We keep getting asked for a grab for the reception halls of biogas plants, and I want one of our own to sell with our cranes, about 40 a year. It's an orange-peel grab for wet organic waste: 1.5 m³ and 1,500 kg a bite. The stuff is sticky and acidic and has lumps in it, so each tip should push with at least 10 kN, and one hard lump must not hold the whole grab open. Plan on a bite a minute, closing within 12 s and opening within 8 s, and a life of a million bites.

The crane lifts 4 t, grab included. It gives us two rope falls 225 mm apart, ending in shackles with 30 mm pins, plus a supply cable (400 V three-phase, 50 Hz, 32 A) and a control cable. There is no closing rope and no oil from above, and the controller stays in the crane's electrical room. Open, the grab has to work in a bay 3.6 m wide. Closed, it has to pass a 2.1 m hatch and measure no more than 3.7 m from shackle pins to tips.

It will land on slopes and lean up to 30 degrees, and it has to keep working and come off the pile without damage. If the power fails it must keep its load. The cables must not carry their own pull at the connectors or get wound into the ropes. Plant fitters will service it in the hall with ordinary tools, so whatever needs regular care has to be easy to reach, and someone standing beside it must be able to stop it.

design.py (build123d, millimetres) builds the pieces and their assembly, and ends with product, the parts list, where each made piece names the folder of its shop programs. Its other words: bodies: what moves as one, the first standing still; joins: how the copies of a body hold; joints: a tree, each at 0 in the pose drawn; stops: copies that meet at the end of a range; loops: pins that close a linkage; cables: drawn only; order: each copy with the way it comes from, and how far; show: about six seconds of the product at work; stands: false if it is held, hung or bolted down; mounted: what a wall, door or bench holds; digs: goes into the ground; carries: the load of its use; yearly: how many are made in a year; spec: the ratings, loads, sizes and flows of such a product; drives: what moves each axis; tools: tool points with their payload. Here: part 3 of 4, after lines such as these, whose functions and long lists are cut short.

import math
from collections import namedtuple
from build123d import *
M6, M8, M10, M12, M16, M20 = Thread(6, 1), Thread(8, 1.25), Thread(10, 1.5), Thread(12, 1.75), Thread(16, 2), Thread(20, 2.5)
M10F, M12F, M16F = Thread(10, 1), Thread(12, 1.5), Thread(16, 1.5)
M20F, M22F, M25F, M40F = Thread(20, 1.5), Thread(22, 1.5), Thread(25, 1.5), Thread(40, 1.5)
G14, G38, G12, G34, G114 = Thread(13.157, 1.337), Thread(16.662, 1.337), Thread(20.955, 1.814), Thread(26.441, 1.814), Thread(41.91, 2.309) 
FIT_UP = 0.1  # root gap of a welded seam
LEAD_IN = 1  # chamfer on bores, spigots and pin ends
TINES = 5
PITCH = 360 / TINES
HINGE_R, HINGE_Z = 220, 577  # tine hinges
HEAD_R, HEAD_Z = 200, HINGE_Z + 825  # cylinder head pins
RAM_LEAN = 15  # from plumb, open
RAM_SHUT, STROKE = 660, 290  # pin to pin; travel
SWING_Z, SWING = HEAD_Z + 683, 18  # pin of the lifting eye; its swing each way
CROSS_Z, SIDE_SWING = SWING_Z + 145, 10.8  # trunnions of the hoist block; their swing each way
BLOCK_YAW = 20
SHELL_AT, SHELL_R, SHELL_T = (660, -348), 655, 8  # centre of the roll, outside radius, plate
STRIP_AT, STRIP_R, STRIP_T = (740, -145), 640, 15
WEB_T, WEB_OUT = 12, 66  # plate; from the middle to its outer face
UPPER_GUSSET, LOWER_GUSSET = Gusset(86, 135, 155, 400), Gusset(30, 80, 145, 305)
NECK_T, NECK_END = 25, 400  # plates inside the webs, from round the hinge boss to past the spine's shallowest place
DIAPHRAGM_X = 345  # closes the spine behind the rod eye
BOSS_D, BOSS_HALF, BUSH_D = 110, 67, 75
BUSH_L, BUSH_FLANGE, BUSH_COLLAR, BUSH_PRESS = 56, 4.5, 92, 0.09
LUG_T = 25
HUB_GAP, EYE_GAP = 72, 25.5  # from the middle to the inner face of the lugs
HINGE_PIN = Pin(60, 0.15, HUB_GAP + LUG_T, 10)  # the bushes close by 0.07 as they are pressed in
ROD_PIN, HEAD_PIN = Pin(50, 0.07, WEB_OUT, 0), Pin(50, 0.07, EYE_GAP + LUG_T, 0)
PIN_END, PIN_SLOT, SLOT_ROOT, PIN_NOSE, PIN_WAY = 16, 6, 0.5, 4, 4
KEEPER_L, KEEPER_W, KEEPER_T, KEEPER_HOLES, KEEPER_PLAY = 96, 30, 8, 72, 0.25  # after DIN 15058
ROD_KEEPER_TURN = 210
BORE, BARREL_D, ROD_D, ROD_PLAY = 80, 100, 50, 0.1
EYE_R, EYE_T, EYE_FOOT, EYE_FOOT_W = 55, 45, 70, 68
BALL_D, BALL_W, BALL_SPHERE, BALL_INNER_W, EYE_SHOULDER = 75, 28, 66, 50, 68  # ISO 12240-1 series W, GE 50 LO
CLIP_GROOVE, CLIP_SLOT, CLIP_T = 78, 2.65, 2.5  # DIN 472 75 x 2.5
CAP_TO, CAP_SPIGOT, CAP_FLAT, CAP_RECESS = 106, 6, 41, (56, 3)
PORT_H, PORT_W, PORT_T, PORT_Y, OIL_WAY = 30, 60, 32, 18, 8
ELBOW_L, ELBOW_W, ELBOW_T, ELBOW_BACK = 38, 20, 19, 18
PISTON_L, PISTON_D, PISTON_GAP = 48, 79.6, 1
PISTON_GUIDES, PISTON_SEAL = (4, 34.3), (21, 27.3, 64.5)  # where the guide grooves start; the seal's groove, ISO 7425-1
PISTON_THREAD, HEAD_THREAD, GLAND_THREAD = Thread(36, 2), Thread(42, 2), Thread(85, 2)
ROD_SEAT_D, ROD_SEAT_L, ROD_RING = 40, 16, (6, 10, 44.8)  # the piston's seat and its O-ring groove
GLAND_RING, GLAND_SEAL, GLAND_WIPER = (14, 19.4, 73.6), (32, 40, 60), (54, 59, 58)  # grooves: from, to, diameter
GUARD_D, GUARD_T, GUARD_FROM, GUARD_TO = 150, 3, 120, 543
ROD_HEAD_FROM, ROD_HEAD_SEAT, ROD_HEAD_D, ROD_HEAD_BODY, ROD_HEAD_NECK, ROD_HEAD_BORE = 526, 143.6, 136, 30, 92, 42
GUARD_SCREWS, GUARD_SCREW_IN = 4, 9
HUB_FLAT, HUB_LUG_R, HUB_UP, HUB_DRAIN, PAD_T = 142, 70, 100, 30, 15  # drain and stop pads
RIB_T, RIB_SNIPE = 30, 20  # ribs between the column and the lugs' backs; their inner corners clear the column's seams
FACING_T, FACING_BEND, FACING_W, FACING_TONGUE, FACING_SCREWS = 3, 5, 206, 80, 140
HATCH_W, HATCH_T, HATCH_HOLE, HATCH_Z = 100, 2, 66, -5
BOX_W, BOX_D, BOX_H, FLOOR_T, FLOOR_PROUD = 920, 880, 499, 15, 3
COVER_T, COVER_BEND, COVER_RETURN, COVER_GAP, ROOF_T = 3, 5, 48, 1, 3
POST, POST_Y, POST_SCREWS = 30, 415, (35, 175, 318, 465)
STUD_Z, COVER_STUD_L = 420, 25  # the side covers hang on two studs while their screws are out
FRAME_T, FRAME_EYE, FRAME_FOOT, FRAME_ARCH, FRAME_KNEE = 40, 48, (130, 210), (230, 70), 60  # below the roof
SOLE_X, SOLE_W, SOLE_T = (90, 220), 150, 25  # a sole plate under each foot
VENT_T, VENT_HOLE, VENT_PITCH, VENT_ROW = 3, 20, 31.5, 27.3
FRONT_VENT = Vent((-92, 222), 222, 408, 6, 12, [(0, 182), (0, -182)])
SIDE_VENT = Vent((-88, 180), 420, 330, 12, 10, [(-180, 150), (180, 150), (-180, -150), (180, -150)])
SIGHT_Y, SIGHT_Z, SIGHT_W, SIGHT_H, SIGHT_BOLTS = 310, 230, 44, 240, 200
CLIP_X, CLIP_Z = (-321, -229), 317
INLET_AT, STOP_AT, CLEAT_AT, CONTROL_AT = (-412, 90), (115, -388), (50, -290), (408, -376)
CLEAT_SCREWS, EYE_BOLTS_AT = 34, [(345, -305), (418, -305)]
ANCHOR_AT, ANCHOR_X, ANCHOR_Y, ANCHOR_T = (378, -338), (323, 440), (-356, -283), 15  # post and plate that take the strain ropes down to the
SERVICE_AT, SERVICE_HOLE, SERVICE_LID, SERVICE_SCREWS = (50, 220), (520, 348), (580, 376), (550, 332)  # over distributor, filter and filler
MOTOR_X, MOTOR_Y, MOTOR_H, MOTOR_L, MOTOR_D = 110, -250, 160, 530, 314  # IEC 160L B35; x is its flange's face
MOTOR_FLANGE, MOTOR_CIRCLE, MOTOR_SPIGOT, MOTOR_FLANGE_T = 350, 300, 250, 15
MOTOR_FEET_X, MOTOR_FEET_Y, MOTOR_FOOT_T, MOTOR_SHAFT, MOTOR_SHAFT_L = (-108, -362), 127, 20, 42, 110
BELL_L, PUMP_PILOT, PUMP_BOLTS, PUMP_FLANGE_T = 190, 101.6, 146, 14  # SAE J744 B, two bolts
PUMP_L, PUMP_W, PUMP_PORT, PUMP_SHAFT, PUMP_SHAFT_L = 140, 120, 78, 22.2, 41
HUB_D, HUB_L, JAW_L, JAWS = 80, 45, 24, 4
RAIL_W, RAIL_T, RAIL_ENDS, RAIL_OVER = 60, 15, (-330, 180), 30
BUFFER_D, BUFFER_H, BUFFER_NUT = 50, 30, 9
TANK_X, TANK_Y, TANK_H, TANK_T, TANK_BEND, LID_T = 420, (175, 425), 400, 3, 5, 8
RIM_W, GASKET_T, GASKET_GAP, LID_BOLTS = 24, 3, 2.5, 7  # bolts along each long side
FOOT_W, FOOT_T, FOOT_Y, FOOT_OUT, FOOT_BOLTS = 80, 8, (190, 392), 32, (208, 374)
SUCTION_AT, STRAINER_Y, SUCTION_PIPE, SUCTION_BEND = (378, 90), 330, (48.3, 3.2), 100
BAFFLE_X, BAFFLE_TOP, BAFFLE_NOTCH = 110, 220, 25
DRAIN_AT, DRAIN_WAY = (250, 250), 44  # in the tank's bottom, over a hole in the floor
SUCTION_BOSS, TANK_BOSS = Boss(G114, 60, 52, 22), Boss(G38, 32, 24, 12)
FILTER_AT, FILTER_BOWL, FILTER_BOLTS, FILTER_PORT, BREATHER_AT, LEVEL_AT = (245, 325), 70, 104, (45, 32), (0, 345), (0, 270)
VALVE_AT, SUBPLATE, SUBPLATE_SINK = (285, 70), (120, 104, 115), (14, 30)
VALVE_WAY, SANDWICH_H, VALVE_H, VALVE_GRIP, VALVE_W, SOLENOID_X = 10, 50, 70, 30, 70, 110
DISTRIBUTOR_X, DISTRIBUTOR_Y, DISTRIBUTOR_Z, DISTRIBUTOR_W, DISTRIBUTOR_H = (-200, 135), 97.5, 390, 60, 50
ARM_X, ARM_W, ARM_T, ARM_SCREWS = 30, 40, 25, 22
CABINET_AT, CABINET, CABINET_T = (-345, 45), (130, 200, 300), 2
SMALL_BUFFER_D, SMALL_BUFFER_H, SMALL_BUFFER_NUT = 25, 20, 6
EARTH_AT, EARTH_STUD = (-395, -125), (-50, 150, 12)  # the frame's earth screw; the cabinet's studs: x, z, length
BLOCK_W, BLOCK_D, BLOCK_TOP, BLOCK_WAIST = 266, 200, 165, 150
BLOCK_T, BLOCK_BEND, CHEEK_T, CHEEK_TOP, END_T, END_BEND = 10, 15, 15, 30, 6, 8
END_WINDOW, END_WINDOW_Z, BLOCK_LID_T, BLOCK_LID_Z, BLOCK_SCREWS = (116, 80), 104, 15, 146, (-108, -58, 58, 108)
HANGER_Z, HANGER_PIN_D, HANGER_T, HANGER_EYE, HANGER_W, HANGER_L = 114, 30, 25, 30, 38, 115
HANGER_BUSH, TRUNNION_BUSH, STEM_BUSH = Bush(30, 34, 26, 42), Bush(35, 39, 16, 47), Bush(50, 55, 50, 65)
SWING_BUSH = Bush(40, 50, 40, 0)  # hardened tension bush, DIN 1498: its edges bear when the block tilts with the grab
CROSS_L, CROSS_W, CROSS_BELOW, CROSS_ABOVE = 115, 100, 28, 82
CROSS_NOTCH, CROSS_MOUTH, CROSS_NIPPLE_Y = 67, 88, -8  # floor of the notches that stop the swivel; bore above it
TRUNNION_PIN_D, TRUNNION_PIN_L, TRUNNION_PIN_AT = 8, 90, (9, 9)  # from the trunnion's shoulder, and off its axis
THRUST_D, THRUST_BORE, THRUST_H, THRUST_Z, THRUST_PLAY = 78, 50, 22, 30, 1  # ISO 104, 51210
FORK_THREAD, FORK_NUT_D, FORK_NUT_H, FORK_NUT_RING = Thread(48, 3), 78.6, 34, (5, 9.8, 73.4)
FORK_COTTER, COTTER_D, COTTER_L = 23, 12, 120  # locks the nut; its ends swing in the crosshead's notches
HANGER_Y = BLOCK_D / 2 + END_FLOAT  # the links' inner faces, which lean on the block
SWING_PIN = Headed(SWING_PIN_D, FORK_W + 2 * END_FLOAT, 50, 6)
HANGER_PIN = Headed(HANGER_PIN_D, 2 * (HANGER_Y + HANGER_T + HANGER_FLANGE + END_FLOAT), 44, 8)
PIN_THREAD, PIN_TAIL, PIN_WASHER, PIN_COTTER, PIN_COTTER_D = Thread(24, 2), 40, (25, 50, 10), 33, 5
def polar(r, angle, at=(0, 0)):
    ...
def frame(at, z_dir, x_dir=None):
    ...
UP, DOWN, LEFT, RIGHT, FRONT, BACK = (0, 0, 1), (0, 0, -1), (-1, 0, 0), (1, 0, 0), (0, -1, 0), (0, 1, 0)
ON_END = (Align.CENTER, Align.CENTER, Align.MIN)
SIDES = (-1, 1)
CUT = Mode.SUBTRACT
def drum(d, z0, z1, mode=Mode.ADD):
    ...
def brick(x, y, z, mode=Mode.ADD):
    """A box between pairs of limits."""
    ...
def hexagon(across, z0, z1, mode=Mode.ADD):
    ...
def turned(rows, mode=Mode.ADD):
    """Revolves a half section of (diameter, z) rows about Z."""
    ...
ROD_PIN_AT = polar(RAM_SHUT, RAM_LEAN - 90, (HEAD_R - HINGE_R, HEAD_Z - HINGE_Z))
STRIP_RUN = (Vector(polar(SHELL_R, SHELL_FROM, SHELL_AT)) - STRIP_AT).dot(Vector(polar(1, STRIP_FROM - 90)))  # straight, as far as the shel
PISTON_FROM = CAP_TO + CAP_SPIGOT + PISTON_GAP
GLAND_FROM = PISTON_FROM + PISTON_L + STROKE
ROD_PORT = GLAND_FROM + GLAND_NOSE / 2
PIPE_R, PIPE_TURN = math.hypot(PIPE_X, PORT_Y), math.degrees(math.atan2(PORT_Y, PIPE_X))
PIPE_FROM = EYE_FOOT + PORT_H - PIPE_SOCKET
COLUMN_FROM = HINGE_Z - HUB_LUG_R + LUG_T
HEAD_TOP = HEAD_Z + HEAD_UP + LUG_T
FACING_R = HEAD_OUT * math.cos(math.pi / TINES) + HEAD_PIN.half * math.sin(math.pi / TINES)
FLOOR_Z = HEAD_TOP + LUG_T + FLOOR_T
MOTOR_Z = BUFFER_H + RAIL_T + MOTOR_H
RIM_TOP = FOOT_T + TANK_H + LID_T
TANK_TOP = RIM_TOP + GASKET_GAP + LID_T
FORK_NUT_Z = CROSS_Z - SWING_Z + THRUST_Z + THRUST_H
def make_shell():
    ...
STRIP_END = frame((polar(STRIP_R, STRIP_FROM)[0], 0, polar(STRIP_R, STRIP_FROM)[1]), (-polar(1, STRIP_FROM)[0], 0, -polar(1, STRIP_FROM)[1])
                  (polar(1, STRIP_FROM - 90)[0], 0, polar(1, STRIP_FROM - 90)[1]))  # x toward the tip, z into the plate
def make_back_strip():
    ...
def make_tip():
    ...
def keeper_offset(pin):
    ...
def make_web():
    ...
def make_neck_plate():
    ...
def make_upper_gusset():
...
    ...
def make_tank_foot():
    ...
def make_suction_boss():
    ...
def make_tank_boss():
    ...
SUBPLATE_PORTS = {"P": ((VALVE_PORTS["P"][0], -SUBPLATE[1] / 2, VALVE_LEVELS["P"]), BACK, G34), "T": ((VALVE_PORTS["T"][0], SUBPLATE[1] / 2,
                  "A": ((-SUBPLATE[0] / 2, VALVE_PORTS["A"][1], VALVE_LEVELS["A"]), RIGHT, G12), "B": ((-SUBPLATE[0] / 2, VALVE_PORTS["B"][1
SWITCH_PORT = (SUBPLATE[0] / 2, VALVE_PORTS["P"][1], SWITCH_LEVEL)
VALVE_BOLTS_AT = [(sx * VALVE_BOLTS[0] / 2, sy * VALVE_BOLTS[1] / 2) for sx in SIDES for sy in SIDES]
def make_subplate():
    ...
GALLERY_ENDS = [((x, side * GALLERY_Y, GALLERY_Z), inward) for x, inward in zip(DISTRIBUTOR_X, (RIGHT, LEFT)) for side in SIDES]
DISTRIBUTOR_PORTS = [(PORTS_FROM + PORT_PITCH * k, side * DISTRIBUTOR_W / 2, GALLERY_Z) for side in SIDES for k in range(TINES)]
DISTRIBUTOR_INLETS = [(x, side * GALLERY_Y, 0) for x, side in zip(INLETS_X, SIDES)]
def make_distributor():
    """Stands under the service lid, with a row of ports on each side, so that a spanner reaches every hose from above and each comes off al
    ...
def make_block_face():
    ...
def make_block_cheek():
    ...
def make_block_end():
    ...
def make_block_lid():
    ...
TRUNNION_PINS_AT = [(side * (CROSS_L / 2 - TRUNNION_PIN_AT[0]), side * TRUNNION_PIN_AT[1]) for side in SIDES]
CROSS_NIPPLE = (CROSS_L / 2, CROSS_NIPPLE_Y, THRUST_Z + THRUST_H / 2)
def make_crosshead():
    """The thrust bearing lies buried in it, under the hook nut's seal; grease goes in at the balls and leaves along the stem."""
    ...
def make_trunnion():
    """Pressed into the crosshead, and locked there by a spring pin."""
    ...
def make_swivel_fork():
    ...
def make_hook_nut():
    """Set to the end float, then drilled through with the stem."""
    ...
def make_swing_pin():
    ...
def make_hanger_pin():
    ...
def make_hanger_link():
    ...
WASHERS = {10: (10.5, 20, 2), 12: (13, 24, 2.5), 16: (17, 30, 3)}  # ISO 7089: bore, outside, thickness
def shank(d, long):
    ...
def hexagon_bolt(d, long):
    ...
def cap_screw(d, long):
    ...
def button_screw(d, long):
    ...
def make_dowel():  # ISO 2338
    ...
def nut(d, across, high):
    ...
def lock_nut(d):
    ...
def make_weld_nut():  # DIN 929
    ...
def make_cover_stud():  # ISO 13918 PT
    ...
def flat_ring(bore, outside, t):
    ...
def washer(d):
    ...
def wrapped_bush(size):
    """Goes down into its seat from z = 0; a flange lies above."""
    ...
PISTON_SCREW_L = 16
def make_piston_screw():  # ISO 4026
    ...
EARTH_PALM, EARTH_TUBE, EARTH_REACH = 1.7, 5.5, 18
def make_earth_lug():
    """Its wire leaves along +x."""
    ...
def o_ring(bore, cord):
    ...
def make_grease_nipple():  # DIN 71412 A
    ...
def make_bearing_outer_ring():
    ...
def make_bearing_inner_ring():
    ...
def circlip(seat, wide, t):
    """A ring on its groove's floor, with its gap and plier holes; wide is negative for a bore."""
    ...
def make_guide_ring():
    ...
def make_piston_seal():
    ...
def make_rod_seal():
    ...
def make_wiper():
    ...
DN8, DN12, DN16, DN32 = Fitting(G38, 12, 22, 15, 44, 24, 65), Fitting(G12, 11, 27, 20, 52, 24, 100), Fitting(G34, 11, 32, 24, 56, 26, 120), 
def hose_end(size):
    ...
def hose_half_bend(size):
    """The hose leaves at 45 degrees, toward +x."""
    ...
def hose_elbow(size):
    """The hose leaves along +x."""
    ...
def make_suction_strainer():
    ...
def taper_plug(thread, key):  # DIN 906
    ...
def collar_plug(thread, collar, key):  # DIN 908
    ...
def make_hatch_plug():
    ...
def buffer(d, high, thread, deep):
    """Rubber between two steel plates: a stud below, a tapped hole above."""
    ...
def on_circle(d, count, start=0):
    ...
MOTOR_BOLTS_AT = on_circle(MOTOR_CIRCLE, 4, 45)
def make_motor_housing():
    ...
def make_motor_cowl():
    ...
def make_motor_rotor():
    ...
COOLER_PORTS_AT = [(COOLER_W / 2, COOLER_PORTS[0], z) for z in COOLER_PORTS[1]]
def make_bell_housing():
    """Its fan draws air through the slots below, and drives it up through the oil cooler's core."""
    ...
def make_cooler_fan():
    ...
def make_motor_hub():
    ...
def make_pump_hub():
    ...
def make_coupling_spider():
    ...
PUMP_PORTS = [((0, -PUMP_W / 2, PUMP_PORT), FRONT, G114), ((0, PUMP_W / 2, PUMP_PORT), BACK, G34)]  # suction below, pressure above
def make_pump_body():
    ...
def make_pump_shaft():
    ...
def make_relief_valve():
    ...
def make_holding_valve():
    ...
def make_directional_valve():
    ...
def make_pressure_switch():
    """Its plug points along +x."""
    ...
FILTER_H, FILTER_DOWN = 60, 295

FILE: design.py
def make_return_filter():
    """Its port faces -y."""
    with BuildPart() as housing:
        drum(FILTER_BOWL, -200, 0)
        drum(34, -FILTER_DOWN, -200)  # the outlet pipe ends under the oil
        with BuildSketch():
            SlotOverall(FILTER_BOLTS + 22, 40)
        extrude(amount=10)
        drum(86, 0, FILTER_H - 8)
        hexagon(32, FILTER_H - 8, FILTER_H)
        brick((-21, 21), (-FILTER_PORT[0], 0), (10, FILTER_H - 8))
        with Locations(frame((0, -FILTER_PORT[0], FILTER_PORT[1]), FRONT)):
            drum(G34.d, -18, 0, CUT)
        with Locations(*on_circle(FILTER_BOLTS, 2)):
            drum(9, 0, 10, CUT)
        drum(FILTER_BOWL - 8, -196, FILTER_H - 14, CUT)
        drum(30, -FILTER_DOWN, 0, CUT)
    return housing.part


def make_breather():
    with BuildPart() as cap:
        shank(G34.d, 14)
        hexagon(32, 0, 10)
        drum(70, 10, 50)
        fillet(cap.edges().sort_by(Axis.Z)[-1], 8)
        drum(18, -14, 30, CUT)
    return cap.part


LEVEL_PLUG = (26, 22)


def make_level_switch():
    """Float and thermostat on a stem; its plug points along -y."""
    with BuildPart() as switch:
        shank(G12.d, 14)
        drum(8, -220, -14)
        drum(17, -200, -160)
        hexagon(27, 0, 12)
        brick((-14, 14), (-LEVEL_PLUG[1], 14), (12, LEVEL_PLUG[0] + 14))
    return switch.part


SIGHT_T = 16


def make_sight_gauge():
    with BuildPart() as gauge:
        with BuildSketch():
            SlotOverall(SIGHT_BOLTS + 34, 34, rotation=90)
            with GridLocations(0, SIGHT_BOLTS, 1, 2):
                Circle(17 / 2, mode=CUT)
        extrude(amount=SIGHT_T)
    return gauge.part


def make_banjo_bolt():
    with BuildPart() as bolt:
        shank(G38.d, SIGHT_T + 12)
        hexagon(22, 0, 7)
        drum(8, -SIGHT_T - 12, -4, CUT)
    return bolt.part


Gland = namedtuple("Gland", "thread across high cable")
POWER_GLAND, CONTROL_GLAND, SENSOR_GLAND = Gland(M25F, 30, 30, 16), Gland(M20F, 24, 26, 12), Gland(M16F, 19, 23, 7)


def cable_gland(size):
    with BuildPart() as gland:
        shank(size.thread.d, 10)
        hexagon(size.across, 0, 6)
        turned([(0, 6), (size.across - 2, 6), (size.across - 2, size.high - 5), (size.cable + 4, size.high), (0, size.high)])
        drum(size.cable, -10, size.high, CUT)
    return gland.part


# Switch cabinet: its door faces -x, its back wall carries a DIN rail at two heights.
CABINET_GLANDS = {"supply": ((-20, 45), POWER_GLAND), "motor": ((-20, -62), POWER_GLAND), "control": ((26, -62), CONTROL_GLAND), "stop": ((-20, -12), SENSOR_GLAND),
                  "close": ((26, -22), SENSOR_GLAND), "open": ((26, 10), SENSOR_GLAND), "pressure": ((26, 42), SENSOR_GLAND), "level": ((26, 74), SENSOR_GLAND)}
CABINET_BACK = CABINET[0] / 2 - CABINET_T
TERMINALS_Z, SWITCHGEAR_Z, DIN_W, DIN_H, DOOR_T = 205, 85, 35, 7.5, 12  # EN 60715 rail
TERMINALS, BREAKER, CONTACTOR, SUPPLY_UNIT, TILT_SWITCH = (100, 170, 60), (97, 45, 97), (107, 45, 85), (114, 40, 125), (60, 35, 70)
BREAKER_Y, CONTACTOR_Y, SUPPLY_UNIT_Y, TILT_SWITCH_Y = -67, -21, 27, 70
EARTH_STUDS = [((EARTH_STUD[0], -CABINET[1] / 2, EARTH_STUD[1]), FRONT, DOWN), ((EARTH_STUD[0], CABINET_T - CABINET[1] / 2, EARTH_STUD[1]), BACK, RIGHT)]  # foot, axis, way of the wire
DOOR_SCREWS_AT = [(sy * (CABINET[1] / 2 - 9), z) for sy in SIDES for z in (9, CABINET[2] - 9)]


def make_cabinet():
    deep, wide, high = CABINET
    with BuildPart() as box:
        Box(deep, wide, high, align=ON_END)
        brick((-deep, CABINET_BACK), (CABINET_T - wide / 2, wide / 2 - CABINET_T), (CABINET_T, high - CABINET_T), CUT)
        for y, z in DOOR_SCREWS_AT:
            brick((-deep / 2, 20 - deep / 2), (y - 8, y + 8), (z - 8, z + 8))
            with Locations(frame((-deep / 2, y, z), RIGHT)):
                drum(M6.d, 0, 14, CUT)
        for z in (TERMINALS_Z, SWITCHGEAR_Z):
            brick((CABINET_BACK - DIN_H, CABINET_BACK), (10 - wide / 2, wide / 2 - 10), (z - DIN_W / 2, z + DIN_W / 2))
            for side in SIDES:
                brick((CABINET_BACK - DIN_H + 1, CABINET_BACK), (10 - wide / 2, wide / 2 - 10), (z + side * 13.5, z + side * DIN_W / 2), CUT)
        for x, y in CABINET_EARS_AT:
            brick((x + math.copysign(10, x), math.copysign(deep / 2 - 10, x)), (y - 12, y + 12), (-3, 0))
            with Locations((x, y)):
                drum(6.6, -3, 0, CUT)
        for at, size in CABINET_GLANDS.values():
            with Locations(at):
                drum(size.thread.d + 0.4, high - CABINET_T, high, CUT)
        with Locations(*[frame(*place) for place in EARTH_STUDS]):
            drum(M6.d, 0, EARTH_STUD[2])
    return box.part


def make_cabinet_door():
    deep, wide, high = CABINET
    with BuildPart() as door:
        brick((-deep / 2 - DOOR_T, -deep / 2), (-wide / 2, wide / 2), (0.5, high))
        brick((CABINET_T - deep / 2 - DOOR_T, -deep / 2), (20 - wide / 2, wide / 2 - 20), (20, high - 20), CUT)
        for y, z in DOOR_SCREWS_AT:
            with Locations(frame((-deep / 2, y, z), LEFT)):
                drum(6.6, 0, DOOR_T, CUT)
    return door.part


def rail_unit(size):
    """A housing that snaps on the rail: its back is x = 0."""
    deep, wide, high = size
    with BuildPart() as unit:
        brick((-deep, 0), (-wide / 2, wide / 2), (-high / 2, high / 2))
        brick((-DIN_H, 0), (-wide, wide), (0.5 - DIN_W / 2, DIN_W / 2 - 0.5), CUT)
        brick((-DIN_H, 1.1 - DIN_H), (-wide, wide), (-DIN_W / 2, DIN_W / 2), CUT)
        for side in SIDES:
            brick((-deep, 12 - deep), (-wide, wide), (side * (high / 2 - 10), side * high), CUT)
    return unit.part


INLET_H, PLUG_H, INLET_BELOW = 62, 100, 24


def make_power_inlet():
    with BuildPart() as inlet:
        shank(M40F.d, INLET_BELOW)
        turned([(0, 0), (54, 0), (54, 10), (44, 14), (44, INLET_H - 22), (52, INLET_H - 18), (52, INLET_H), (40, INLET_H), (40, INLET_H + 25), (0, INLET_H + 25)])
        brick((-2, 2), (0, 22), (INLET_H, INLET_H + 25))  # key
    return inlet.part


def make_power_plug():
    with BuildPart() as plug:
        turned([(0, 25), (40, 25), (40, 0), (54, 0), (54, PLUG_H - 12), (42, PLUG_H), (26, PLUG_H), (22, PLUG_H + 12), (0, PLUG_H + 12)])
        brick((-2, 2), (0, 22), (0, 25), CUT)
    return plug.part


STOP_BELOW = 48


def make_stop_shroud():
    with BuildPart() as body:
        shank(M22F.d, 16)
        drum(21, -STOP_BELOW, -16)  # contact block
        drum(100, 0, 4)
        drum(100, 4, 54)
        drum(94, 4, 54, CUT)
        brick((-50, 50), (-50, 6), (4, 54), CUT)
        drum(14, -12, 4, CUT)
    return body.part


def make_stop_head():
    with BuildPart() as head:
        drum(14, -12, 10)
        with BuildSketch(Plane.XZ):
            with BuildLine():
                Polyline((0, 38), (0, 10), (44, 10), (44, 15))
                RadiusArc((44, 15), (0, 38), -54)
            make_face()
        revolve(axis=Axis.Z)
    return head.part


CLEAT_H = 36


def make_cable_cleat():  # DIN 3015
    with BuildPart() as cleat:
        Box(34, CLEAT_SCREWS + 16, CLEAT_H, align=ON_END)
        fillet(cleat.edges().filter_by(Axis.Z), 6)
        with Locations((0, 0, CLEAT_H / 2)):
            Cylinder(POWER_GLAND.cable / 2, 34, rotation=(0, 90, 0), mode=CUT)
        with GridLocations(0, CLEAT_SCREWS, 1, 2):
            drum(6.6, 0, CLEAT_H, CUT)
    return cleat.part


CLIP_OFF = (13, 5.5)  # from the screw to the cable: along the wall, off the wall


def make_cable_clip():
    with BuildPart() as clip:
        with BuildSketch(Plane.XZ):
            with Locations(CLIP_OFF):
                Circle(CLIP_OFF[1])
            with Locations((-7, 0)):
                Rectangle(CLIP_OFF[0] + 7, 2, align=Align.MIN)
            with Locations(CLIP_OFF):
                Circle(SENSOR_GLAND.cable / 2, mode=CUT)
        extrude(amount=6, both=True)
        drum(6.4, 0, 2, CUT)
    return clip.part


EYE_BOLT_UP = 26


def make_eye_bolt():  # DIN 580
    with BuildPart() as bolt:
        shank(M12.d, 20.5)
        turned([(0, 0), (30, 0), (30, 4.5), (7, 10), (0, 10)])
        with Locations(Location((0, 0, EYE_BOLT_UP), (90, 0, 0))):
            Torus(21, 6)
    return bolt.part


THRUST_BALL_BEARING_BORE = THRUST_BORE  # bore of the shaft washer
THRUST_BALL_BEARING_OD = THRUST_D  # outside diameter of the housing washer
THRUST_BALL_BEARING_H = THRUST_H  # height
THRUST_BALL_BEARING_HB = 52  # bore of the housing washer, clear of the shaft
THRUST_BALL_BEARING_R = 1  # smallest corner radius of the washers
THRUST_BALL_BEARING_BALL = 11.906  # ball diameter
THRUST_BALL_BEARING_N = 15  # balls


def thrust_ball_bearing_helper(bore, outside):
    with BuildPart() as washer:
        Cylinder(outside / 2, (THRUST_BALL_BEARING_H - 0.55 * THRUST_BALL_BEARING_BALL) / 2, align=(Align.CENTER, Align.CENTER, Align.MIN))
        Cylinder(bore / 2, THRUST_BALL_BEARING_H, mode=Mode.SUBTRACT)
        fillet(washer.edges().filter_by(GeomType.CIRCLE).group_by(Axis.Z)[0], THRUST_BALL_BEARING_R)
        with Locations((0, 0, THRUST_BALL_BEARING_H / 2 + 0.02 * THRUST_BALL_BEARING_BALL - 0.02)):
            Torus((THRUST_BALL_BEARING_BORE + THRUST_BALL_BEARING_OD) / 4, 0.52 * THRUST_BALL_BEARING_BALL, mode=Mode.SUBTRACT)  # the groove that the balls run in
    return washer.part


def make_thrust_ball_bearing_housing_washer():
    return thrust_ball_bearing_helper(THRUST_BALL_BEARING_HB, THRUST_BALL_BEARING_OD)


def make_thrust_ball_bearing_balls():
    with BuildPart() as balls:
        Cylinder((THRUST_BALL_BEARING_BORE + THRUST_BALL_BEARING_OD) / 4 + 0.58 * THRUST_BALL_BEARING_BALL, 0.35 * THRUST_BALL_BEARING_BALL)  # the cage
        Cylinder((THRUST_BALL_BEARING_BORE + THRUST_BALL_BEARING_OD) / 4 - 0.58 * THRUST_BALL_BEARING_BALL, THRUST_BALL_BEARING_H, mode=Mode.SUBTRACT)
        with PolarLocations((THRUST_BALL_BEARING_BORE + THRUST_BALL_BEARING_OD) / 4, THRUST_BALL_BEARING_N):
            Sphere(THRUST_BALL_BEARING_BALL / 2)
    return Pos(0, 0, THRUST_BALL_BEARING_H / 2) * balls.part


def make_thrust_ball_bearing_shaft_washer():
    return Location((0, 0, THRUST_BALL_BEARING_H), (180, 0, 0)) * thrust_ball_bearing_helper(THRUST_BALL_BEARING_BORE, THRUST_BALL_BEARING_OD - 0.2)


CASTLE_H, CASTLE_FLATS = 27, 36


def make_castle_nut():  # DIN 935
    with BuildPart() as part:
        hexagon(CASTLE_FLATS, 0, 19)
        drum(34, 19, CASTLE_H)
        drum(PIN_THREAD.d, 0, CASTLE_H, CUT)
        with Locations(*[Rot(0, 0, 60 * k) for k in range(3)]):
            brick((-CASTLE_FLATS, CASTLE_FLATS), (-2.75, 2.75), (19, CASTLE_H), CUT)
    return part.part


def spring_pin(d, long):  # ISO 8752
    with BuildPart() as pin:
        Cylinder(d / 2, long)
        Cylinder(0.3 * d, long, mode=CUT)
    return pin.part


# ======== Where the pieces sit
SECTORS = [Rot(0, 0, PITCH * k) for k in range(TINES)]
BETWEEN = Rot(0, 0, PITCH / 2)
UPRIGHT, OVER = Rot(90, 0, 0), Rot(180, 0, 0)  # a plate stood up, its top toward -y; a piece turned over
TINE = Pos(HINGE_R, 0, HINGE_Z)
HINGE = TINE * UPRIGHT
ROD_JOINT = HINGE * Pos(*ROD_PIN_AT) * Rot(0, 0, -ROD_KEEPER_TURN)
HEAD_JOINT = Pos(HEAD_R, 0, HEAD_Z) * UPRIGHT
PIN_JOINTS = [(HEAD_JOINT, HEAD_PIN), (ROD_JOINT, ROD_PIN), (HINGE, HINGE_PIN)]
SHELL, STRIP = TINE * Pos(SHELL_AT[0], 0, SHELL_AT[1]), TINE * Pos(STRIP_AT[0], 0, STRIP_AT[1])
RAM = Pos(HEAD_R, 0, HEAD_Z) * Rot(0, 180 - RAM_LEAN, 0)
EYES = [RAM * Rot(-90, 0, 0), RAM * Pos(0, 0, RAM_SHUT) * Rot(90, 0, 0)]
BARREL, PISTON, GLAND = RAM * Rot(0, 0, PIPE_TURN), RAM * Pos(0, 0, PISTON_FROM), RAM * Pos(0, 0, GLAND_FROM)
RAM_PORTS = [RAM * frame((CAP_FLAT + PORT_T, side * PORT_Y, EYE_FOOT + PORT_H / 2), RIGHT, DOWN) for side in SIDES]
FACING = BETWEEN * Pos(0, 0, HEAD_Z)
HATCH = FACING * frame((FACING_R + FACING_T, 0, HATCH_Z), RIGHT, BACK)
BOX = Pos(0, 0, FLOOR_Z)
ROOF = BOX * Pos(0, 0, BOX_H + ROOF_T)
UNDER_ROOF = Pos(0, 0, -ROOF_T) * OVER
FRONT_FACE = BOX * Pos(0, -BOX_D / 2) * UPRIGHT
LEFT_FACE = BOX * frame((-BOX_W / 2, 0, 0), RIGHT, BACK)  # z points into the box
SIDE_FACES = [LEFT_FACE, Rot(0, 0, 180) * LEFT_FACE]

SIDE_VENT_SCREWS = [[face * Pos(*SIDE_VENT.at) * Pos(*at, -VENT_T) * OVER for at in SIDE_VENT.screws] for face in SIDE_FACES]
VENT_SCREWS = [*[FRONT_FACE * Pos(*FRONT_VENT.at) * Pos(*at, VENT_T) for at in FRONT_VENT.screws], *SIDE_VENT_SCREWS[0], *SIDE_VENT_SCREWS[1]]
CLIP_SCREWS = [FRONT_FACE * Pos(x, CLIP_Z) for x in CLIP_X]
CLEAT_BOLTS = [ROOF * Pos(*at, CLEAT_H) for at in CLEAT_SCREWS_AT]
PUMP_SET = BOX * frame((MOTOR_X, MOTOR_Y, MOTOR_Z), RIGHT, BACK)
PUMP = PUMP_SET * Pos(0, 0, BELL_L)
TANK_LID = BOX * Pos(0, 0, TANK_TOP)
TANK_BOSSES = [*[BOX * frame((-TANK_X, *at), LEFT, BACK) for at in SIGHT_BOSSES_AT], BOX * Pos(*DRAIN_AT, FOOT_T) * OVER]
SUCTION = BOX * frame((SUCTION_AT[0], TANK_Y[0], SUCTION_AT[1]), FRONT, RIGHT)
STRAINER = BOX * frame((BAFFLE_X, STRAINER_Y, SUCTION_AT[1]), LEFT, BACK)
DISTRIBUTOR = BOX * Pos(0, DISTRIBUTOR_Y, DISTRIBUTOR_Z)
VALVES = BOX * Pos(*VALVE_AT)
CABINET_BASE = BOX * Pos(*CABINET_AT, SMALL_BUFFER_H + 3)
BLOCK = Pos(0, 0, CROSS_Z) * Rot(0, 0, BLOCK_YAW)
FORK = Pos(0, 0, SWING_Z)
SWING_PIN_AT = FORK * frame((0, -SWING_PIN.grip / 2, 0), BACK, UP)
HANGER_PIN_AT = BLOCK * frame((0, -HANGER_PIN.grip / 2, HANGER_Z), BACK, RIGHT)
PIN_ENDS = [at * Pos(0, 0, pin.grip) for at, pin in ((HANGER_PIN_AT, HANGER_PIN), (SWING_PIN_AT, SWING_PIN))]
HALF_TURNS = [Rot(0, 0, 0), Rot(0, 0, 180)]
LINKS = [BLOCK * turn * frame((0, -HANGER_Y - HANGER_T, HANGER_Z), FRONT, RIGHT) for turn in HALF_TURNS]  # z points away from the block
CHEEKS = [BLOCK * turn * frame((BLOCK_WAIST / 2 - CHEEK_T, 0, 0), LEFT, FRONT) for turn in HALF_TURNS]


def work_bend(port, inlet):
    """The half bend at a work port, turned toward the line under its inlet on the distributor; and where its hose meets that line."""
    at = VALVES * Pos(SUBPLATE_PORTS[port][0])
    knee, top = at.position - (DN12.rise, 0, 0), (DISTRIBUTOR * Pos(inlet)).position
    rise = math.sqrt((knee.X - top.X) ** 2 - (knee.Y - top.Y) ** 2)
    return at * frame((0, 0, 0), LEFT, (0, top.Y - knee.Y, rise)), Vector(top.X, top.Y, knee.Z + rise)


DISTRIBUTOR_ELBOWS = [DISTRIBUTOR * frame(at, (0, at[1], 0), DOWN) for at in DISTRIBUTOR_PORTS]
DISTRIBUTOR_ENDS = [DISTRIBUTOR * Pos(at) * OVER for at in DISTRIBUTOR_INLETS]
WORK_BENDS, WORK_CORNERS = zip(*[work_bend(port, inlet) for port, inlet in zip("BA", DISTRIBUTOR_INLETS)])
FILTER_END = TANK_LID * Pos(*FILTER_AT) * frame((0, -FILTER_PORT[0], FILTER_PORT[1]), FRONT, RIGHT)
COOLER_ENDS = [PUMP_SET * frame(at, RIGHT, BACK) for at in COOLER_PORTS_AT]
PUMP_AIM = (VALVE_AT[1] - SUBPLATE[1] / 2 - DN16.rise - MOTOR_Y, 0, VALVE_AT[0] - MOTOR_X - BELL_L - PUMP_PORT)  # toward the subplate's pressure line
LINE_ELBOWS = [PUMP * frame(*PUMP_PORTS[1][:2], PUMP_AIM), VALVES * frame(SUBPLATE_PORTS["P"][0], FRONT, UP), VALVES * frame(SUBPLATE_PORTS["T"][0], BACK, UP)]
PUMP_SUCTION = PUMP * frame(*PUMP_PORTS[0][:2], RIGHT)
PRESSURE_SWITCH = VALVES * frame(SWITCH_PORT, RIGHT, FRONT)
GLANDS = {name: (CABINET_BASE * Pos(*at, CABINET[2]), size) for name, (at, size) in CABINET_GLANDS.items()}
GLANDS["roof"] = (ROOF * Pos(*CONTROL_AT), CONTROL_GLAND)
RAIL_UNITS = {name: CABINET_BASE * Pos(CABINET_BACK, y, SWITCHGEAR_Z) for name, y in (("breaker", BREAKER_Y), ("contactor", CONTACTOR_Y), ("supply", SUPPLY_UNIT_Y), ("tilt", TILT_SWITCH_Y))}
RAIL_UNITS["terminals"] = CABINET_BASE * Pos(CABINET_BACK, 0, TERMINALS_Z)
EARTH_LUGS = [*[CABINET_BASE * frame(*place) for place in EARTH_STUDS], BOX * frame((*EARTH_AT, 0), UP, BACK)]
SERVICE = ROOF * Pos(*SERVICE_AT)
RAIL_BOLTS = [BOX * Pos(*at, BUFFER_H + RAIL_T) for at in BUFFERS_AT]
MOTOR_FOOT_BOLTS = [PUMP_SET * frame((side * MOTOR_FEET_Y, MOTOR_FOOT_T - MOTOR_H, z), BACK, UP) for side in SIDES for z in MOTOR_FEET_X]
MOTOR_FLANGE_BOLTS = [PUMP_SET * Pos(*at, -MOTOR_FLANGE_T) * OVER for at in MOTOR_BOLTS_AT]
PUMP_SCREWS = [PUMP * Pos(*at, PUMP_FLANGE_T) for at in on_circle(PUMP_BOLTS, 2)]
SHEET_NUTS = [at * Pos(0, 0, -grip) * OVER for places, grip in ((VENT_SCREWS, COVER_T + VENT_T), (CLIP_SCREWS, COVER_T + 2), (CLEAT_BOLTS, CLEAT_H + ROOF_T)) for at in places]


def gusset_places(size):
    out = Vector(polar(1, size.angle)[0], 0, polar(1, size.angle)[1])
    return [SHELL * frame(out * (SHELL_R + FIT_UP) + (0, side * WEB_OUT, 0), out, Vector(0, side, 0).cross(out)) for side in SIDES]


def copies(part, *places):
    return [place * part for place in places]


def on_washers(d, places):
    return [place * Pos(0, 0, WASHERS[d][2]) for place in places]


def five(part, *places):
    return [sector * place * part for sector in SECTORS for place in places]


def glands(size, under=None):
    return [place * (Pos(0, 0, -(ROOF_T if name == "roof" else CABINET_T)) * OVER if under else Pos()) for name, (place, kind) in GLANDS.items() if kind is size]


if __name__ == "__main__":
    assembly = Compound(children=[
        *copies(make_block_face(), *[BLOCK * turn for turn in HALF_TURNS]),  # Block face
        *copies(make_block_cheek(), *[at * Pos(0, 0, -CHEEK_T) for at in CHEEKS]),  # Block cheek
        *copies(wrapped_bush(TRUNNION_BUSH), *CHEEKS),  # Trunnion bush
        *copies(make_block_end(), *[BLOCK * turn for turn in HALF_TURNS]),  # Block end
        BLOCK * Pos(0, 0, BLOCK_LID_Z - BLOCK_LID_T / 2) * make_block_lid(),  # Block lid-1
        *copies(cap_screw(8, 20), *[BLOCK * frame((x, side * BLOCK_D / 2, BLOCK_LID_Z), (0, side, 0)) for side in SIDES for x in BLOCK_SCREWS]),  # Block screw
        *copies(make_hanger_link(), *[at * Pos(0, 0, -HANGER_T) for at in LINKS]),  # Hanger link
        *copies(wrapped_bush(HANGER_BUSH), *LINKS),  # Hanger bush
        HANGER_PIN_AT * make_hanger_pin(),  # Hanger pin-1
        BLOCK * make_crosshead(),  # Crosshead-1
        BLOCK * Pos(0, 0, -CROSS_BELOW) * OVER * wrapped_bush(STEM_BUSH),  # Stem bush-1
        *copies(make_trunnion(), *[BLOCK * frame((side * CROSS_L / 2, 0, 0), (side, 0, 0), (0, side, 0)) for side in SIDES]),  # Trunnion
        *copies(spring_pin(TRUNNION_PIN_D, TRUNNION_PIN_L), *[BLOCK * Pos(*at, CROSS_NOTCH - LEAD_IN - TRUNNION_PIN_L / 2) for at in TRUNNION_PINS_AT]),  # Trunnion pin
        BLOCK * Pos(0, 0, THRUST_Z) * make_thrust_ball_bearing_housing_washer(),  # Thrust housing washer-1
        BLOCK * Pos(0, 0, THRUST_Z) * make_thrust_ball_bearing_balls(),  # Thrust balls-1
        BLOCK * Pos(0, 0, THRUST_Z) * make_thrust_ball_bearing_shaft_washer(),  # Thrust shaft washer-1
        FORK * make_swivel_fork(),  # Swivel fork-1
        FORK * Pos(0, 0, FORK_NUT_Z) * make_hook_nut(),  # Hook nut-1
        FORK * Pos(0, 0, FORK_NUT_Z + sum(FORK_NUT_RING[:2]) / 2) * o_ring(FORK_NUT_RING[2] - 0.4, 3.5),  # Hook nut seal-1
        FORK * frame((0, 0, FORK_NUT_Z + FORK_COTTER), RIGHT) * spring_pin(COTTER_D, COTTER_L),  # Lock pin-1
        SWING_PIN_AT * make_swing_pin(),  # Swing pin-1
        FORK * frame((0, -FRAME_T / 2, 0), FRONT) * wrapped_bush(SWING_BUSH),  # Swing bush-1
        *copies(flat_ring(*PIN_WASHER), *PIN_ENDS),  # Pin washer
        *copies(make_castle_nut(), *[at * Pos(0, 0, PIN_WASHER[2]) for at in PIN_ENDS]),  # Castle nut
        *copies(spring_pin(PIN_COTTER_D, CASTLE_FLATS), *[at * frame((0, 0, PIN_COTTER), RIGHT) for at in PIN_ENDS]),  # Castle nut pin

        Pos(0, 0, COLUMN_FROM) * make_column_tube(),  # Column tube-1
        Pos(0, 0, COLUMN_FROM - LUG_T) * make_hub_floor(),  # Hub floor-1
        Pos(0, 0, HINGE_Z + HUB_UP - LUG_T) * make_hub_ring(),  # Hub ring-1
        *five(make_hub_rib(), BETWEEN * Pos(0, RIB_T / 2, COLUMN_FROM + FIT_UP) * UPRIGHT),  # Hub rib
        *five(make_hub_lug(), HINGE * Pos(0, 0, HUB_GAP), HINGE * Pos(0, 0, -HINGE_PIN.half)),  # Hub lug
        *five(make_stop_pad(), Pos(0, 0, HINGE_Z + HUB_UP)),  # Stop pad
        Pos(0, 0, HEAD_TOP - LUG_T) * make_head_plate(),  # Head plate-1
        *five(make_head_lug(), HEAD_JOINT * Pos(0, 0, EYE_GAP)),  # Head lug
        *five(make_far_head_lug(), HEAD_JOINT * Pos(0, 0, -HEAD_PIN.half)),  # Far head lug
        Pos(0, 0, HEAD_TOP) * make_flange(),  # Flange-1
        *copies(make_dowel(), *[Pos(*at, HEAD_TOP) for at in DOWELS_AT]),  # Dowel
        *five(make_facing(), FACING),  # Facing
        *five(make_hatch_plate(), HATCH),  # Hatch plate
        *five(make_hatch_plug(), HATCH * Pos(0, 0, HATCH_T)),  # Hatch plug
        *five(button_screw(8, 16), *[FACING * frame((x + FACING_T, y, z), RIGHT) for x, y, z in FACING_SCREWS_AT]),  # Facing screw

        *five(make_shell(), SHELL),  # Shell
        *five(make_web(), HINGE * Pos(0, 0, WEB_OUT - WEB_T), HINGE * Pos(0, 0, -WEB_OUT)),  # Web
        *five(make_neck_plate(), HINGE * Pos(0, 0, WEB_OUT - WEB_T - NECK_T), HINGE * Pos(0, 0, WEB_T - WEB_OUT)),  # Neck plate
        *five(make_back_strip(), STRIP),  # Back strip
        *five(make_tip(), STRIP * STRIP_END * Pos(STRIP_RUN + FIT_UP, 0)),  # Tip
        *five(make_upper_gusset(), *gusset_places(UPPER_GUSSET)),  # Upper gusset
        *five(make_lower_gusset(), *gusset_places(LOWER_GUSSET)),  # Lower gusset
        *five(make_diaphragm(), TINE * frame((DIAPHRAGM_X, 0, sum(DIAPHRAGM_Z) / 2), RIGHT, UP)),  # Diaphragm
        *five(make_hinge_boss(), HINGE * Pos(0, 0, -BOSS_HALF)),  # Hinge boss
        *five(make_rod_boss(), ROD_JOINT * Pos(0, 0, EYE_GAP), ROD_JOINT * Pos(0, 0, -WEB_OUT)),  # Rod boss
        *five(make_hinge_bush(), *[HINGE * turn * Pos(0, 0, -BOSS_HALF - BUSH_FLANGE) for turn in (OVER, Pos())]),  # Hinge bush
        *five(o_ring(BUSH_COLLAR, 6), *[HINGE * Pos(0, 0, -side * (BOSS_HALF + HUB_GAP) / 2) for side in SIDES]),  # Dirt seal
        *five(make_head_pin(), HEAD_JOINT),  # Head pin
        *five(make_rod_pin(), ROD_JOINT),  # Rod pin
        *five(make_hinge_pin(), HINGE),  # Hinge pin
        *five(make_keeper(), *[joint * Pos(-keeper_offset(pin), 0, pin.half) for joint, pin in PIN_JOINTS]),  # Keeper
        *five(hexagon_bolt(10, 20), *[joint * Pos(-keeper_offset(pin), side * KEEPER_HOLES / 2, pin.half + KEEPER_T) for joint, pin in PIN_JOINTS for side in SIDES]),  # Keeper bolt
        *five(make_grease_nipple(), *[joint * Pos(0, 0, pin.half + PIN_END) for joint, pin in PIN_JOINTS]),  # Grease nipple
        SWING_PIN_AT * Pos(0, 0, -SWING_PIN.head_t) * OVER * make_grease_nipple(),  # Grease nipple-16
        BLOCK * frame(CROSS_NIPPLE, RIGHT, BACK) * make_grease_nipple(),  # Grease nipple-17

        *five(make_barrel(), BARREL * Pos(0, 0, CAP_TO)),  # Barrel
        *five(make_cylinder_cap(), RAM * Pos(0, 0, EYE_FOOT)),  # Cylinder cap
        *five(make_cylinder_eye(), *[eye * Pos(0, 0, -EYE_T / 2) for eye in EYES]),  # Cylinder eye
        *five(make_bearing_outer_ring(), *EYES),  # Bearing outer ring
        *five(make_bearing_inner_ring(), *EYES),  # Bearing inner ring
        *five(circlip(CLIP_GROOVE, -6.5, CLIP_T), *[eye * Pos(0, 0, BALL_W / 2 + 0.05) for eye in EYES]),  # Bearing circlip
        *five(make_port_block(), RAM * Pos(CAP_FLAT, 0, EYE_FOOT)),  # Port block
        *five(make_feed_pipe(), BARREL * Pos(PIPE_R, 0, PIPE_FROM)),  # Feed pipe
        *five(make_port_elbow(), BARREL * Pos(BARREL_D / 2, 0, ROD_PORT - ELBOW_BACK)),  # Port elbow
        *five(taper_plug(M12F, 6), BARREL * Pos(PIPE_R, 0, ROD_PORT - ELBOW_BACK + ELBOW_L)),  # Elbow plug
        *five(make_gland(), GLAND),  # Gland
        *five(o_ring(GLAND_RING[2], 4), GLAND * Pos(0, 0, sum(GLAND_RING[:2]) / 2)),  # Gland O-ring
        *five(make_rod_seal(), GLAND),  # Rod seal
        *five(make_wiper(), GLAND),  # Wiper
        *five(make_piston(), PISTON),  # Piston
        *five(make_piston_screw(), PISTON * frame((0, PISTON_THREAD.d / 2 + PISTON_SCREW_L, PISTON_LOCK_Z), BACK)),  # Piston screw
        *five(make_piston_seal(), PISTON),  # Piston seal
        *five(make_guide_ring(), *[PISTON * Pos(0, 0, z + 0.1) for z in PISTON_GUIDES]),  # Guide ring
        *five(o_ring(ROD_SEAT_D - 0.5, 3), PISTON * Pos(0, 0, sum(PISTON_RING[:2]) / 2)),  # Piston O-ring
        *five(make_rod(), PISTON * Pos(0, 0, PISTON_L)),  # Rod
        *five(make_rod_head(), RAM * Pos(0, 0, ROD_HEAD_FROM)),  # Rod head
        *five(make_guard_tube(), RAM * Pos(0, 0, GUARD_FROM)),  # Guard tube
        *five(make_guard_collar(), RAM * Pos(0, 0, GUARD_FROM)),  # Guard collar
        *five(button_screw(8, 12), *[RAM * frame(Vector(way) * GUARD_D / 2 + (0, 0, GUARD_TO - GUARD_SCREW_IN), way) for way in GUARD_SCREW_WAYS]),  # Guard screw
        *five(hose_half_bend(DN8), *RAM_PORTS),  # Hose end DN8

        BOX * make_box_floor(),  # Box floor-1
        *copies(make_sole_plate(), *[BOX * turn for turn in HALF_TURNS]),  # Sole plate
        BOX * Pos(0, FRAME_T / 2) * UPRIGHT * make_lifting_frame(),  # Lifting frame-1
        *copies(make_corner_post(), *[BOX * Pos(*at) for at in POSTS_AT]),  # Corner post
        BOX * Pos(ARM_X, 0, DISTRIBUTOR_Z - ARM_T) * make_distributor_arm(),  # Distributor arm-1
        BOX * Pos(*ANCHOR_AT) * make_anchor_post(),  # Anchor post-1
        BOX * Pos(0, 0, BOX_H - ANCHOR_T) * make_anchor_plate(),  # Anchor plate-1
        *copies(cap_screw(20, 35), *[BOX * Pos(*at) for at in FLOOR_BOLTS_AT]),  # Flange screw
        *copies(cap_screw(20, 60), *[BOX * Pos(*at, SOLE_T) for at in SOLE_BOLTS_AT]),  # Sole screw
        BOX * make_front_cover(),  # Front cover-1
        BOX * HALF_TURNS[1] * make_back_cover(),  # Back cover-1
        LEFT_FACE * make_left_cover(),  # Left cover-1
        SIDE_FACES[1] * make_right_cover(),  # Right cover-1
        *copies(make_cover_stud(), *[face * Pos(side * POST_Y, STUD_Z, COVER_T) for face in SIDE_FACES for side in SIDES]),  # Cover stud
        FRONT_FACE * Pos(*FRONT_VENT.at) * make_front_vent(),  # Front vent-1
        *copies(make_side_vent(), *[face * Pos(*SIDE_VENT.at, -VENT_T) for face in SIDE_FACES]),  # Side vent
        ROOF * Pos(0, 0, -ROOF_T) * make_roof(),  # Roof-1
        *copies(button_screw(8, 16), *[BOX * frame((math.copysign(BOX_W / 2, x), y, z), (x, 0, 0)) for x, y in POSTS_AT for z in POST_SCREWS], *[ROOF * Pos(*at) for at in POSTS_AT]),  # Cover screw
        SERVICE * make_service_lid(),  # Service lid-1
        *copies(button_screw(8, 16), *[SERVICE * Pos(*at, ROOF_T) for at in SERVICE_SCREWS_AT]),  # Cover screw
        *copies(make_weld_nut(), *[SERVICE * Pos(*at) * UNDER_ROOF for at in SERVICE_SCREWS_AT]),  # Weld nut
        *copies(button_screw(6, 16), *VENT_SCREWS, *CLIP_SCREWS),  # Vent screw
        *copies(make_cable_clip(), *[at * Pos(0, 0, -COVER_T) * OVER * Rot(0, 0, -90) for at in CLIP_SCREWS]),  # Cable clip
        ROOF * Pos(*CLEAT_AT) * make_cable_cleat(),  # Cable cleat-1
        *copies(cap_screw(6, 50), *CLEAT_BOLTS),  # Cleat screw
        *copies(lock_nut(6), *SHEET_NUTS, *[at * Pos(0, 0, EARTH_PALM) for at in EARTH_LUGS[:2]]),  # Nut M6
        *copies(make_eye_bolt(), *[ROOF * Pos(*at) * Rot(0, 0, 90) for at in EYE_BOLTS_AT]),  # Eye bolt
        ROOF * Pos(*INLET_AT) * make_power_inlet(),  # Power inlet-1
        ROOF * Pos(*INLET_AT) * UNDER_ROOF * nut(M40F.d, 46, 6),  # Inlet nut-1
        ROOF * Pos(*INLET_AT, INLET_H) * make_power_plug(),  # Power plug-1
        ROOF * Pos(*STOP_AT) * make_stop_shroud(),  # Stop button-1
        ROOF * Pos(*STOP_AT) * make_stop_head(),  # Stop button head-1
        ROOF * Pos(*STOP_AT) * UNDER_ROOF * nut(M22F.d, 27, 5),  # Stop button nut-1

        *copies(buffer(BUFFER_D, BUFFER_H, M10, BUFFER_NUT), *[BOX * Pos(*at) for at in BUFFERS_AT]),  # Motor buffer
        *copies(make_motor_rail(), *[BOX * Pos(0, MOTOR_Y + side * MOTOR_FEET_Y, BUFFER_H) for side in SIDES]),  # Motor rail
        *copies(washer(10), *RAIL_BOLTS),  # Washer M10
        *copies(hexagon_bolt(10, 25), *on_washers(10, RAIL_BOLTS)),  # Rail bolt
        PUMP_SET * make_motor_housing(),  # Motor-1
        PUMP_SET * make_motor_cowl(),  # Motor cowl-1
        PUMP_SET * make_motor_rotor(),  # Motor rotor-1
        *copies(washer(12), *MOTOR_FOOT_BOLTS, *PUMP_SCREWS),  # Washer M12
        *copies(hexagon_bolt(12, 35), *on_washers(12, MOTOR_FOOT_BOLTS)),  # Motor foot bolt
        PUMP_SET * make_bell_housing(),  # Bell housing-1
        *copies(washer(16), *MOTOR_FLANGE_BOLTS),  # Washer M16
        *copies(hexagon_bolt(16, 40), *on_washers(16, MOTOR_FLANGE_BOLTS)),  # Motor flange bolt
        PUMP_SET * Pos(0, 0, MOTOR_SHAFT_L) * make_motor_hub(),  # Motor hub-1
        PUMP_SET * Pos(0, 0, MOTOR_SHAFT_L - 5) * make_cooler_fan(),  # Cooler fan-1
        PUMP_SET * Pos(0, 0, MOTOR_SHAFT_L) * make_coupling_spider(),  # Coupling spider-1
        PUMP_SET * Pos(0, 0, MOTOR_SHAFT_L + JAW_L) * Rot(0, 180, 0) * make_pump_hub(),  # Pump hub-1
        PUMP * make_pump_body(),  # Pump-1
        PUMP * make_pump_shaft(),  # Pump shaft-1
        *copies(cap_screw(12, 35), *on_washers(12, PUMP_SCREWS)),  # Pump screw
        PUMP_SUCTION * hose_elbow(DN32),  # Suction elbow-1

        BOX * make_tank_trough(),  # Tank trough-1
        BOX * Pos(0, TANK_Y[0] + TANK_T) * UPRIGHT * make_tank_front(),  # Tank front-1
        BOX * Pos(0, TANK_Y[1]) * UPRIGHT * make_tank_back(),  # Tank back-1
        BOX * frame((BAFFLE_X, 0, 0), RIGHT, BACK) * make_tank_baffle(),  # Tank baffle-1
        BOX * Pos(0, 0, RIM_TOP - LID_T) * make_tank_rim(),  # Tank rim-1
        BOX * Pos(0, 0, RIM_TOP + (GASKET_GAP - GASKET_T) / 2) * make_tank_gasket(),  # Tank gasket-1
        TANK_LID * Pos(0, 0, -LID_T) * make_tank_lid(),  # Tank lid-1
        *copies(hexagon_bolt(8, 20), *[TANK_LID * Pos(*at) for at in LID_BOLTS_AT]),  # Lid bolt

        *copies(make_tank_foot(), BOX * Pos(FOOT_W / 2 - TANK_X - FOOT_OUT, 0, FOOT_T) * Rot(0, 180, 0), BOX * Pos(TANK_X + FOOT_OUT - FOOT_W / 2, 0)),  # Tank foot
        *copies(hexagon_bolt(10, 20), *[BOX * Pos(*at, FOOT_T) * Rot(0, 0, 90) for at in TANK_BOLTS_AT]),  # Tank bolt
        *copies(make_suction_boss(), SUCTION, STRAINER),  # Suction boss
        BOX * Pos(SUCTION_AT[0], TANK_Y[0] + TANK_T, SUCTION_AT[1]) * make_suction_pipe(),  # Suction pipe-1
        STRAINER * Pos(0, 0, SUCTION_BOSS.long) * make_suction_strainer(),  # Suction strainer-1
        SUCTION * Pos(0, 0, SUCTION_BOSS.long) * hose_end(DN32),  # Suction tail-1
        *copies(make_tank_boss(), *TANK_BOSSES),  # Tank boss
        BOX * frame((-TANK_X - TANK_BOSS.long, SIGHT_Y, SIGHT_Z), LEFT, BACK) * make_sight_gauge(),  # Sight gauge-1
        *copies(make_banjo_bolt(), *[at * Pos(0, 0, TANK_BOSS.long + SIGHT_T) for at in TANK_BOSSES[:2]]),  # Banjo bolt
        TANK_BOSSES[2] * Pos(0, 0, TANK_BOSS.long) * collar_plug(G38, 22, 8),  # Drain plug-1
        TANK_LID * Pos(*FILTER_AT) * make_return_filter(),  # Return filter-1
        *copies(hexagon_bolt(8, 20), *[TANK_LID * Pos(*at, 10) * Rot(0, 0, 90) for at in FILTER_BOLTS_AT]),  # Filter bolt
        TANK_LID * Pos(*BREATHER_AT) * make_breather(),  # Breather-1
        TANK_LID * Pos(*LEVEL_AT) * make_level_switch(),  # Level switch-1

        VALVES * make_subplate(),  # Subplate-1
        *copies(cap_screw(8, 100), *[VALVES * Pos(*at, SUBPLATE[2] - SUBPLATE_SINK[1]) for at in SUBPLATE_BOLTS_AT]),  # Subplate screw
        VALVES * Pos(0, 0, SUBPLATE[2]) * make_relief_valve(),  # Relief valve-1
        VALVES * Pos(0, 0, SUBPLATE[2] + SANDWICH_H) * make_holding_valve(),  # Holding valve-1
        VALVES * Pos(0, 0, SUBPLATE[2] + 2 * SANDWICH_H) * make_directional_valve(),  # Directional valve-1
        *copies(cap_screw(6, 140), *[VALVES * Pos(*at, SUBPLATE[2] + 2 * SANDWICH_H + VALVE_GRIP) for at in VALVE_BOLTS_AT]),  # Valve screw
        PRESSURE_SWITCH * make_pressure_switch(),  # Pressure switch-1
        DISTRIBUTOR * make_distributor(),  # Distributor-1
        *copies(cap_screw(8, 40), *[DISTRIBUTOR * Pos(x, 0, -ARM_T) * OVER for x in ARM_SCREWS_X]),  # Distributor screw
        *copies(taper_plug(M16F, 8), *[DISTRIBUTOR * frame(at, inward) * OVER for at, inward in GALLERY_ENDS]),  # Gallery plug
        *copies(hose_elbow(DN8), *DISTRIBUTOR_ELBOWS),  # Hose elbow DN8
        *copies(hose_end(DN12), *DISTRIBUTOR_ENDS),  # Hose end DN12
        *copies(hose_half_bend(DN12), *WORK_BENDS),  # Hose elbow DN12
        *copies(hose_elbow(DN16), *LINE_ELBOWS),  # Hose elbow DN16
        *copies(hose_end(DN16), FILTER_END, *COOLER_ENDS),  # Hose end DN16

        *copies(buffer(SMALL_BUFFER_D, SMALL_BUFFER_H, M6, SMALL_BUFFER_NUT), *[BOX * Pos(*CABINET_AT) * Pos(*at) for at in CABINET_EARS_AT]),  # Cabinet buffer
        CABINET_BASE * make_cabinet(),  # Cabinet-1
        CABINET_BASE * make_cabinet_door(),  # Cabinet door-1
        *copies(cap_screw(6, 8), *[CABINET_BASE * Pos(*at) for at in CABINET_EARS_AT]),  # Cabinet screw
        *copies(cap_screw(6, 20), *[CABINET_BASE * frame((-CABINET[0] / 2 - DOOR_T, *at), LEFT) for at in DOOR_SCREWS_AT]),  # Door screw
        RAIL_UNITS["terminals"] * rail_unit(TERMINALS),  # Terminal strip-1
        *copies(make_earth_lug(), *EARTH_LUGS),  # Earth lug
        EARTH_LUGS[2] * Pos(0, 0, EARTH_PALM) * hexagon_bolt(6, 12),  # Earth screw-1
        RAIL_UNITS["breaker"] * rail_unit(BREAKER),  # Breaker-1
        RAIL_UNITS["contactor"] * rail_unit(CONTACTOR),  # Contactor-1
        RAIL_UNITS["supply"] * rail_unit(SUPPLY_UNIT),  # Power supply-1
        RAIL_UNITS["tilt"] * rail_unit(TILT_SWITCH),  # Tilt switch-1
        *copies(cable_gland(POWER_GLAND), *glands(POWER_GLAND)),  # Cable gland M25
        *copies(cable_gland(CONTROL_GLAND), *glands(CONTROL_GLAND)),  # Cable gland M20
        *copies(cable_gland(SENSOR_GLAND), *glands(SENSOR_GLAND)),  # Cable gland M16
        *copies(nut(M25F.d, 32, 6), *glands(POWER_GLAND, "under")),  # Gland nut M25
        *copies(nut(M20F.d, 26, 6), *glands(CONTROL_GLAND, "under")),  # Gland nut M20
        *copies(nut(M16F.d, 22, 5), *glands(SENSOR_GLAND, "under")),  # Gland nut M16
    ])


# ======== The product
S355, S235, WEAR = "structural steel S355", "mild steel S235", "wear steel 450 HB"
TINE_GREY, BLACK, CREAM, BOX_GREY, YELLOW = "#b3b1ad paint", "#1b1c1e paint", "#e4dfc8 paint", "#5f5e5c paint", "#e2bc1e paint"
MOTOR_GREY, TANK_GREY = "#22262b paint", "#4a5560 paint"


def thread(kind, male, start, end):
    return {"male": male, "d": kind.d, "pitch": kind.pitch, "from": list(start), "to": list(end)}


def stud(kind, long):
    return [thread(kind, True, (0, 0, 0), (0, 0, -long))]


def inside(kind, at, along, deep):
    return thread(kind, False, at, Vector(at) + Vector(along) * deep)


def made(names, material, finish):
    return {name: {"folder": name.lower().replace(" ", "_"), "material": material, "finish": finish} for name in names}


def bought(what, material, finish, grams, threads=None, **more):
    return {"bought": what, "material": material, "finish": finish, "grams": grams, **({"threads": threads} if threads else {}), **more}


def fitting(what, grams, threads):
    return bought(what, "steel", "zinc steel", grams, threads)


def hose_fitting(what, size, grams):
    return fitting(f"crimped hose {what} swivel stud and face seal", grams, stud(size.thread, size.stud))


MOTOR = "induction motor IEC 160L B35, 15 kW, 400 V 29 A, 1460 rpm, IP55, with thermistors"
GEAR_PUMP = "gear pump 32 cm3, SAE B two-bolt, 210 bar"
COUPLING = "jaw coupling size 38, bores 42 and 22.2 with keyways and set screws"
BALL_JOINT = "spherical plain bearing GE 50 LO, 50 x 75 x 50"
THRUST = "thrust ball bearing 51210, 50 x 78 x 22"
COMPOSITE = "mild steel strip with sintered bronze and PTFE lining"
STOP = "emergency stop palm button 90 mm with shroud, 2 NC, 24 V 4 A, IP66"
ENCLOSURE = "steel enclosure 300 x 200 x 140, IP65, with door, gasket, ears, earth studs and two DIN rails"
PIECES = {
    **made(["Block face", "Block cheek", "Block end", "Block lid"], S235, YELLOW),
    **made(["Hanger link"], S355, "zinc steel"),
    **made(["Hanger pin", "Swing pin", "Trunnion", "Crosshead", "Swivel fork", "Hook nut"], "alloy steel 42CrMo4", "blackened steel"),
    **made(["Column tube", "Hub floor", "Hub ring", "Hub lug", "Stop pad", "Head plate", "Head lug", "Flange", "Box floor", "Sole plate", "Lifting frame"], S355, BLACK),
    **made(["Facing", "Corner post", "Motor rail", "Distributor arm", "Anchor post", "Anchor plate"], S235, BLACK),
    **made(["Hatch plate"], "stainless steel 304", "stainless steel"),
    **made(["Shell", "Tip"], WEAR, TINE_GREY),
    **made(["Web", "Neck plate", "Back strip", "Upper gusset", "Lower gusset", "Diaphragm", "Hinge boss", "Rod boss"], S355, TINE_GREY),
    **made(["Hinge bush"], "phosphor bronze", "bronze"),
    **made(["Head pin", "Rod pin", "Hinge pin"], "alloy steel 42CrMo4", "ground steel"),
    **made(["Keeper", "Subplate", "Distributor"], S355, "zinc steel"),
    **made(["Barrel", "Cylinder cap", "Cylinder eye", "Port block", "Port elbow", "Rod head"], S355, CREAM),
    **made(["Feed pipe", "Guard tube", "Guard collar"], S235, CREAM),
    **made(["Gland"], "ductile iron", "zinc steel"),
    **made(["Piston"], "ductile iron", "cast iron"),
    **made(["Rod"], "steel C45", "chrome"),
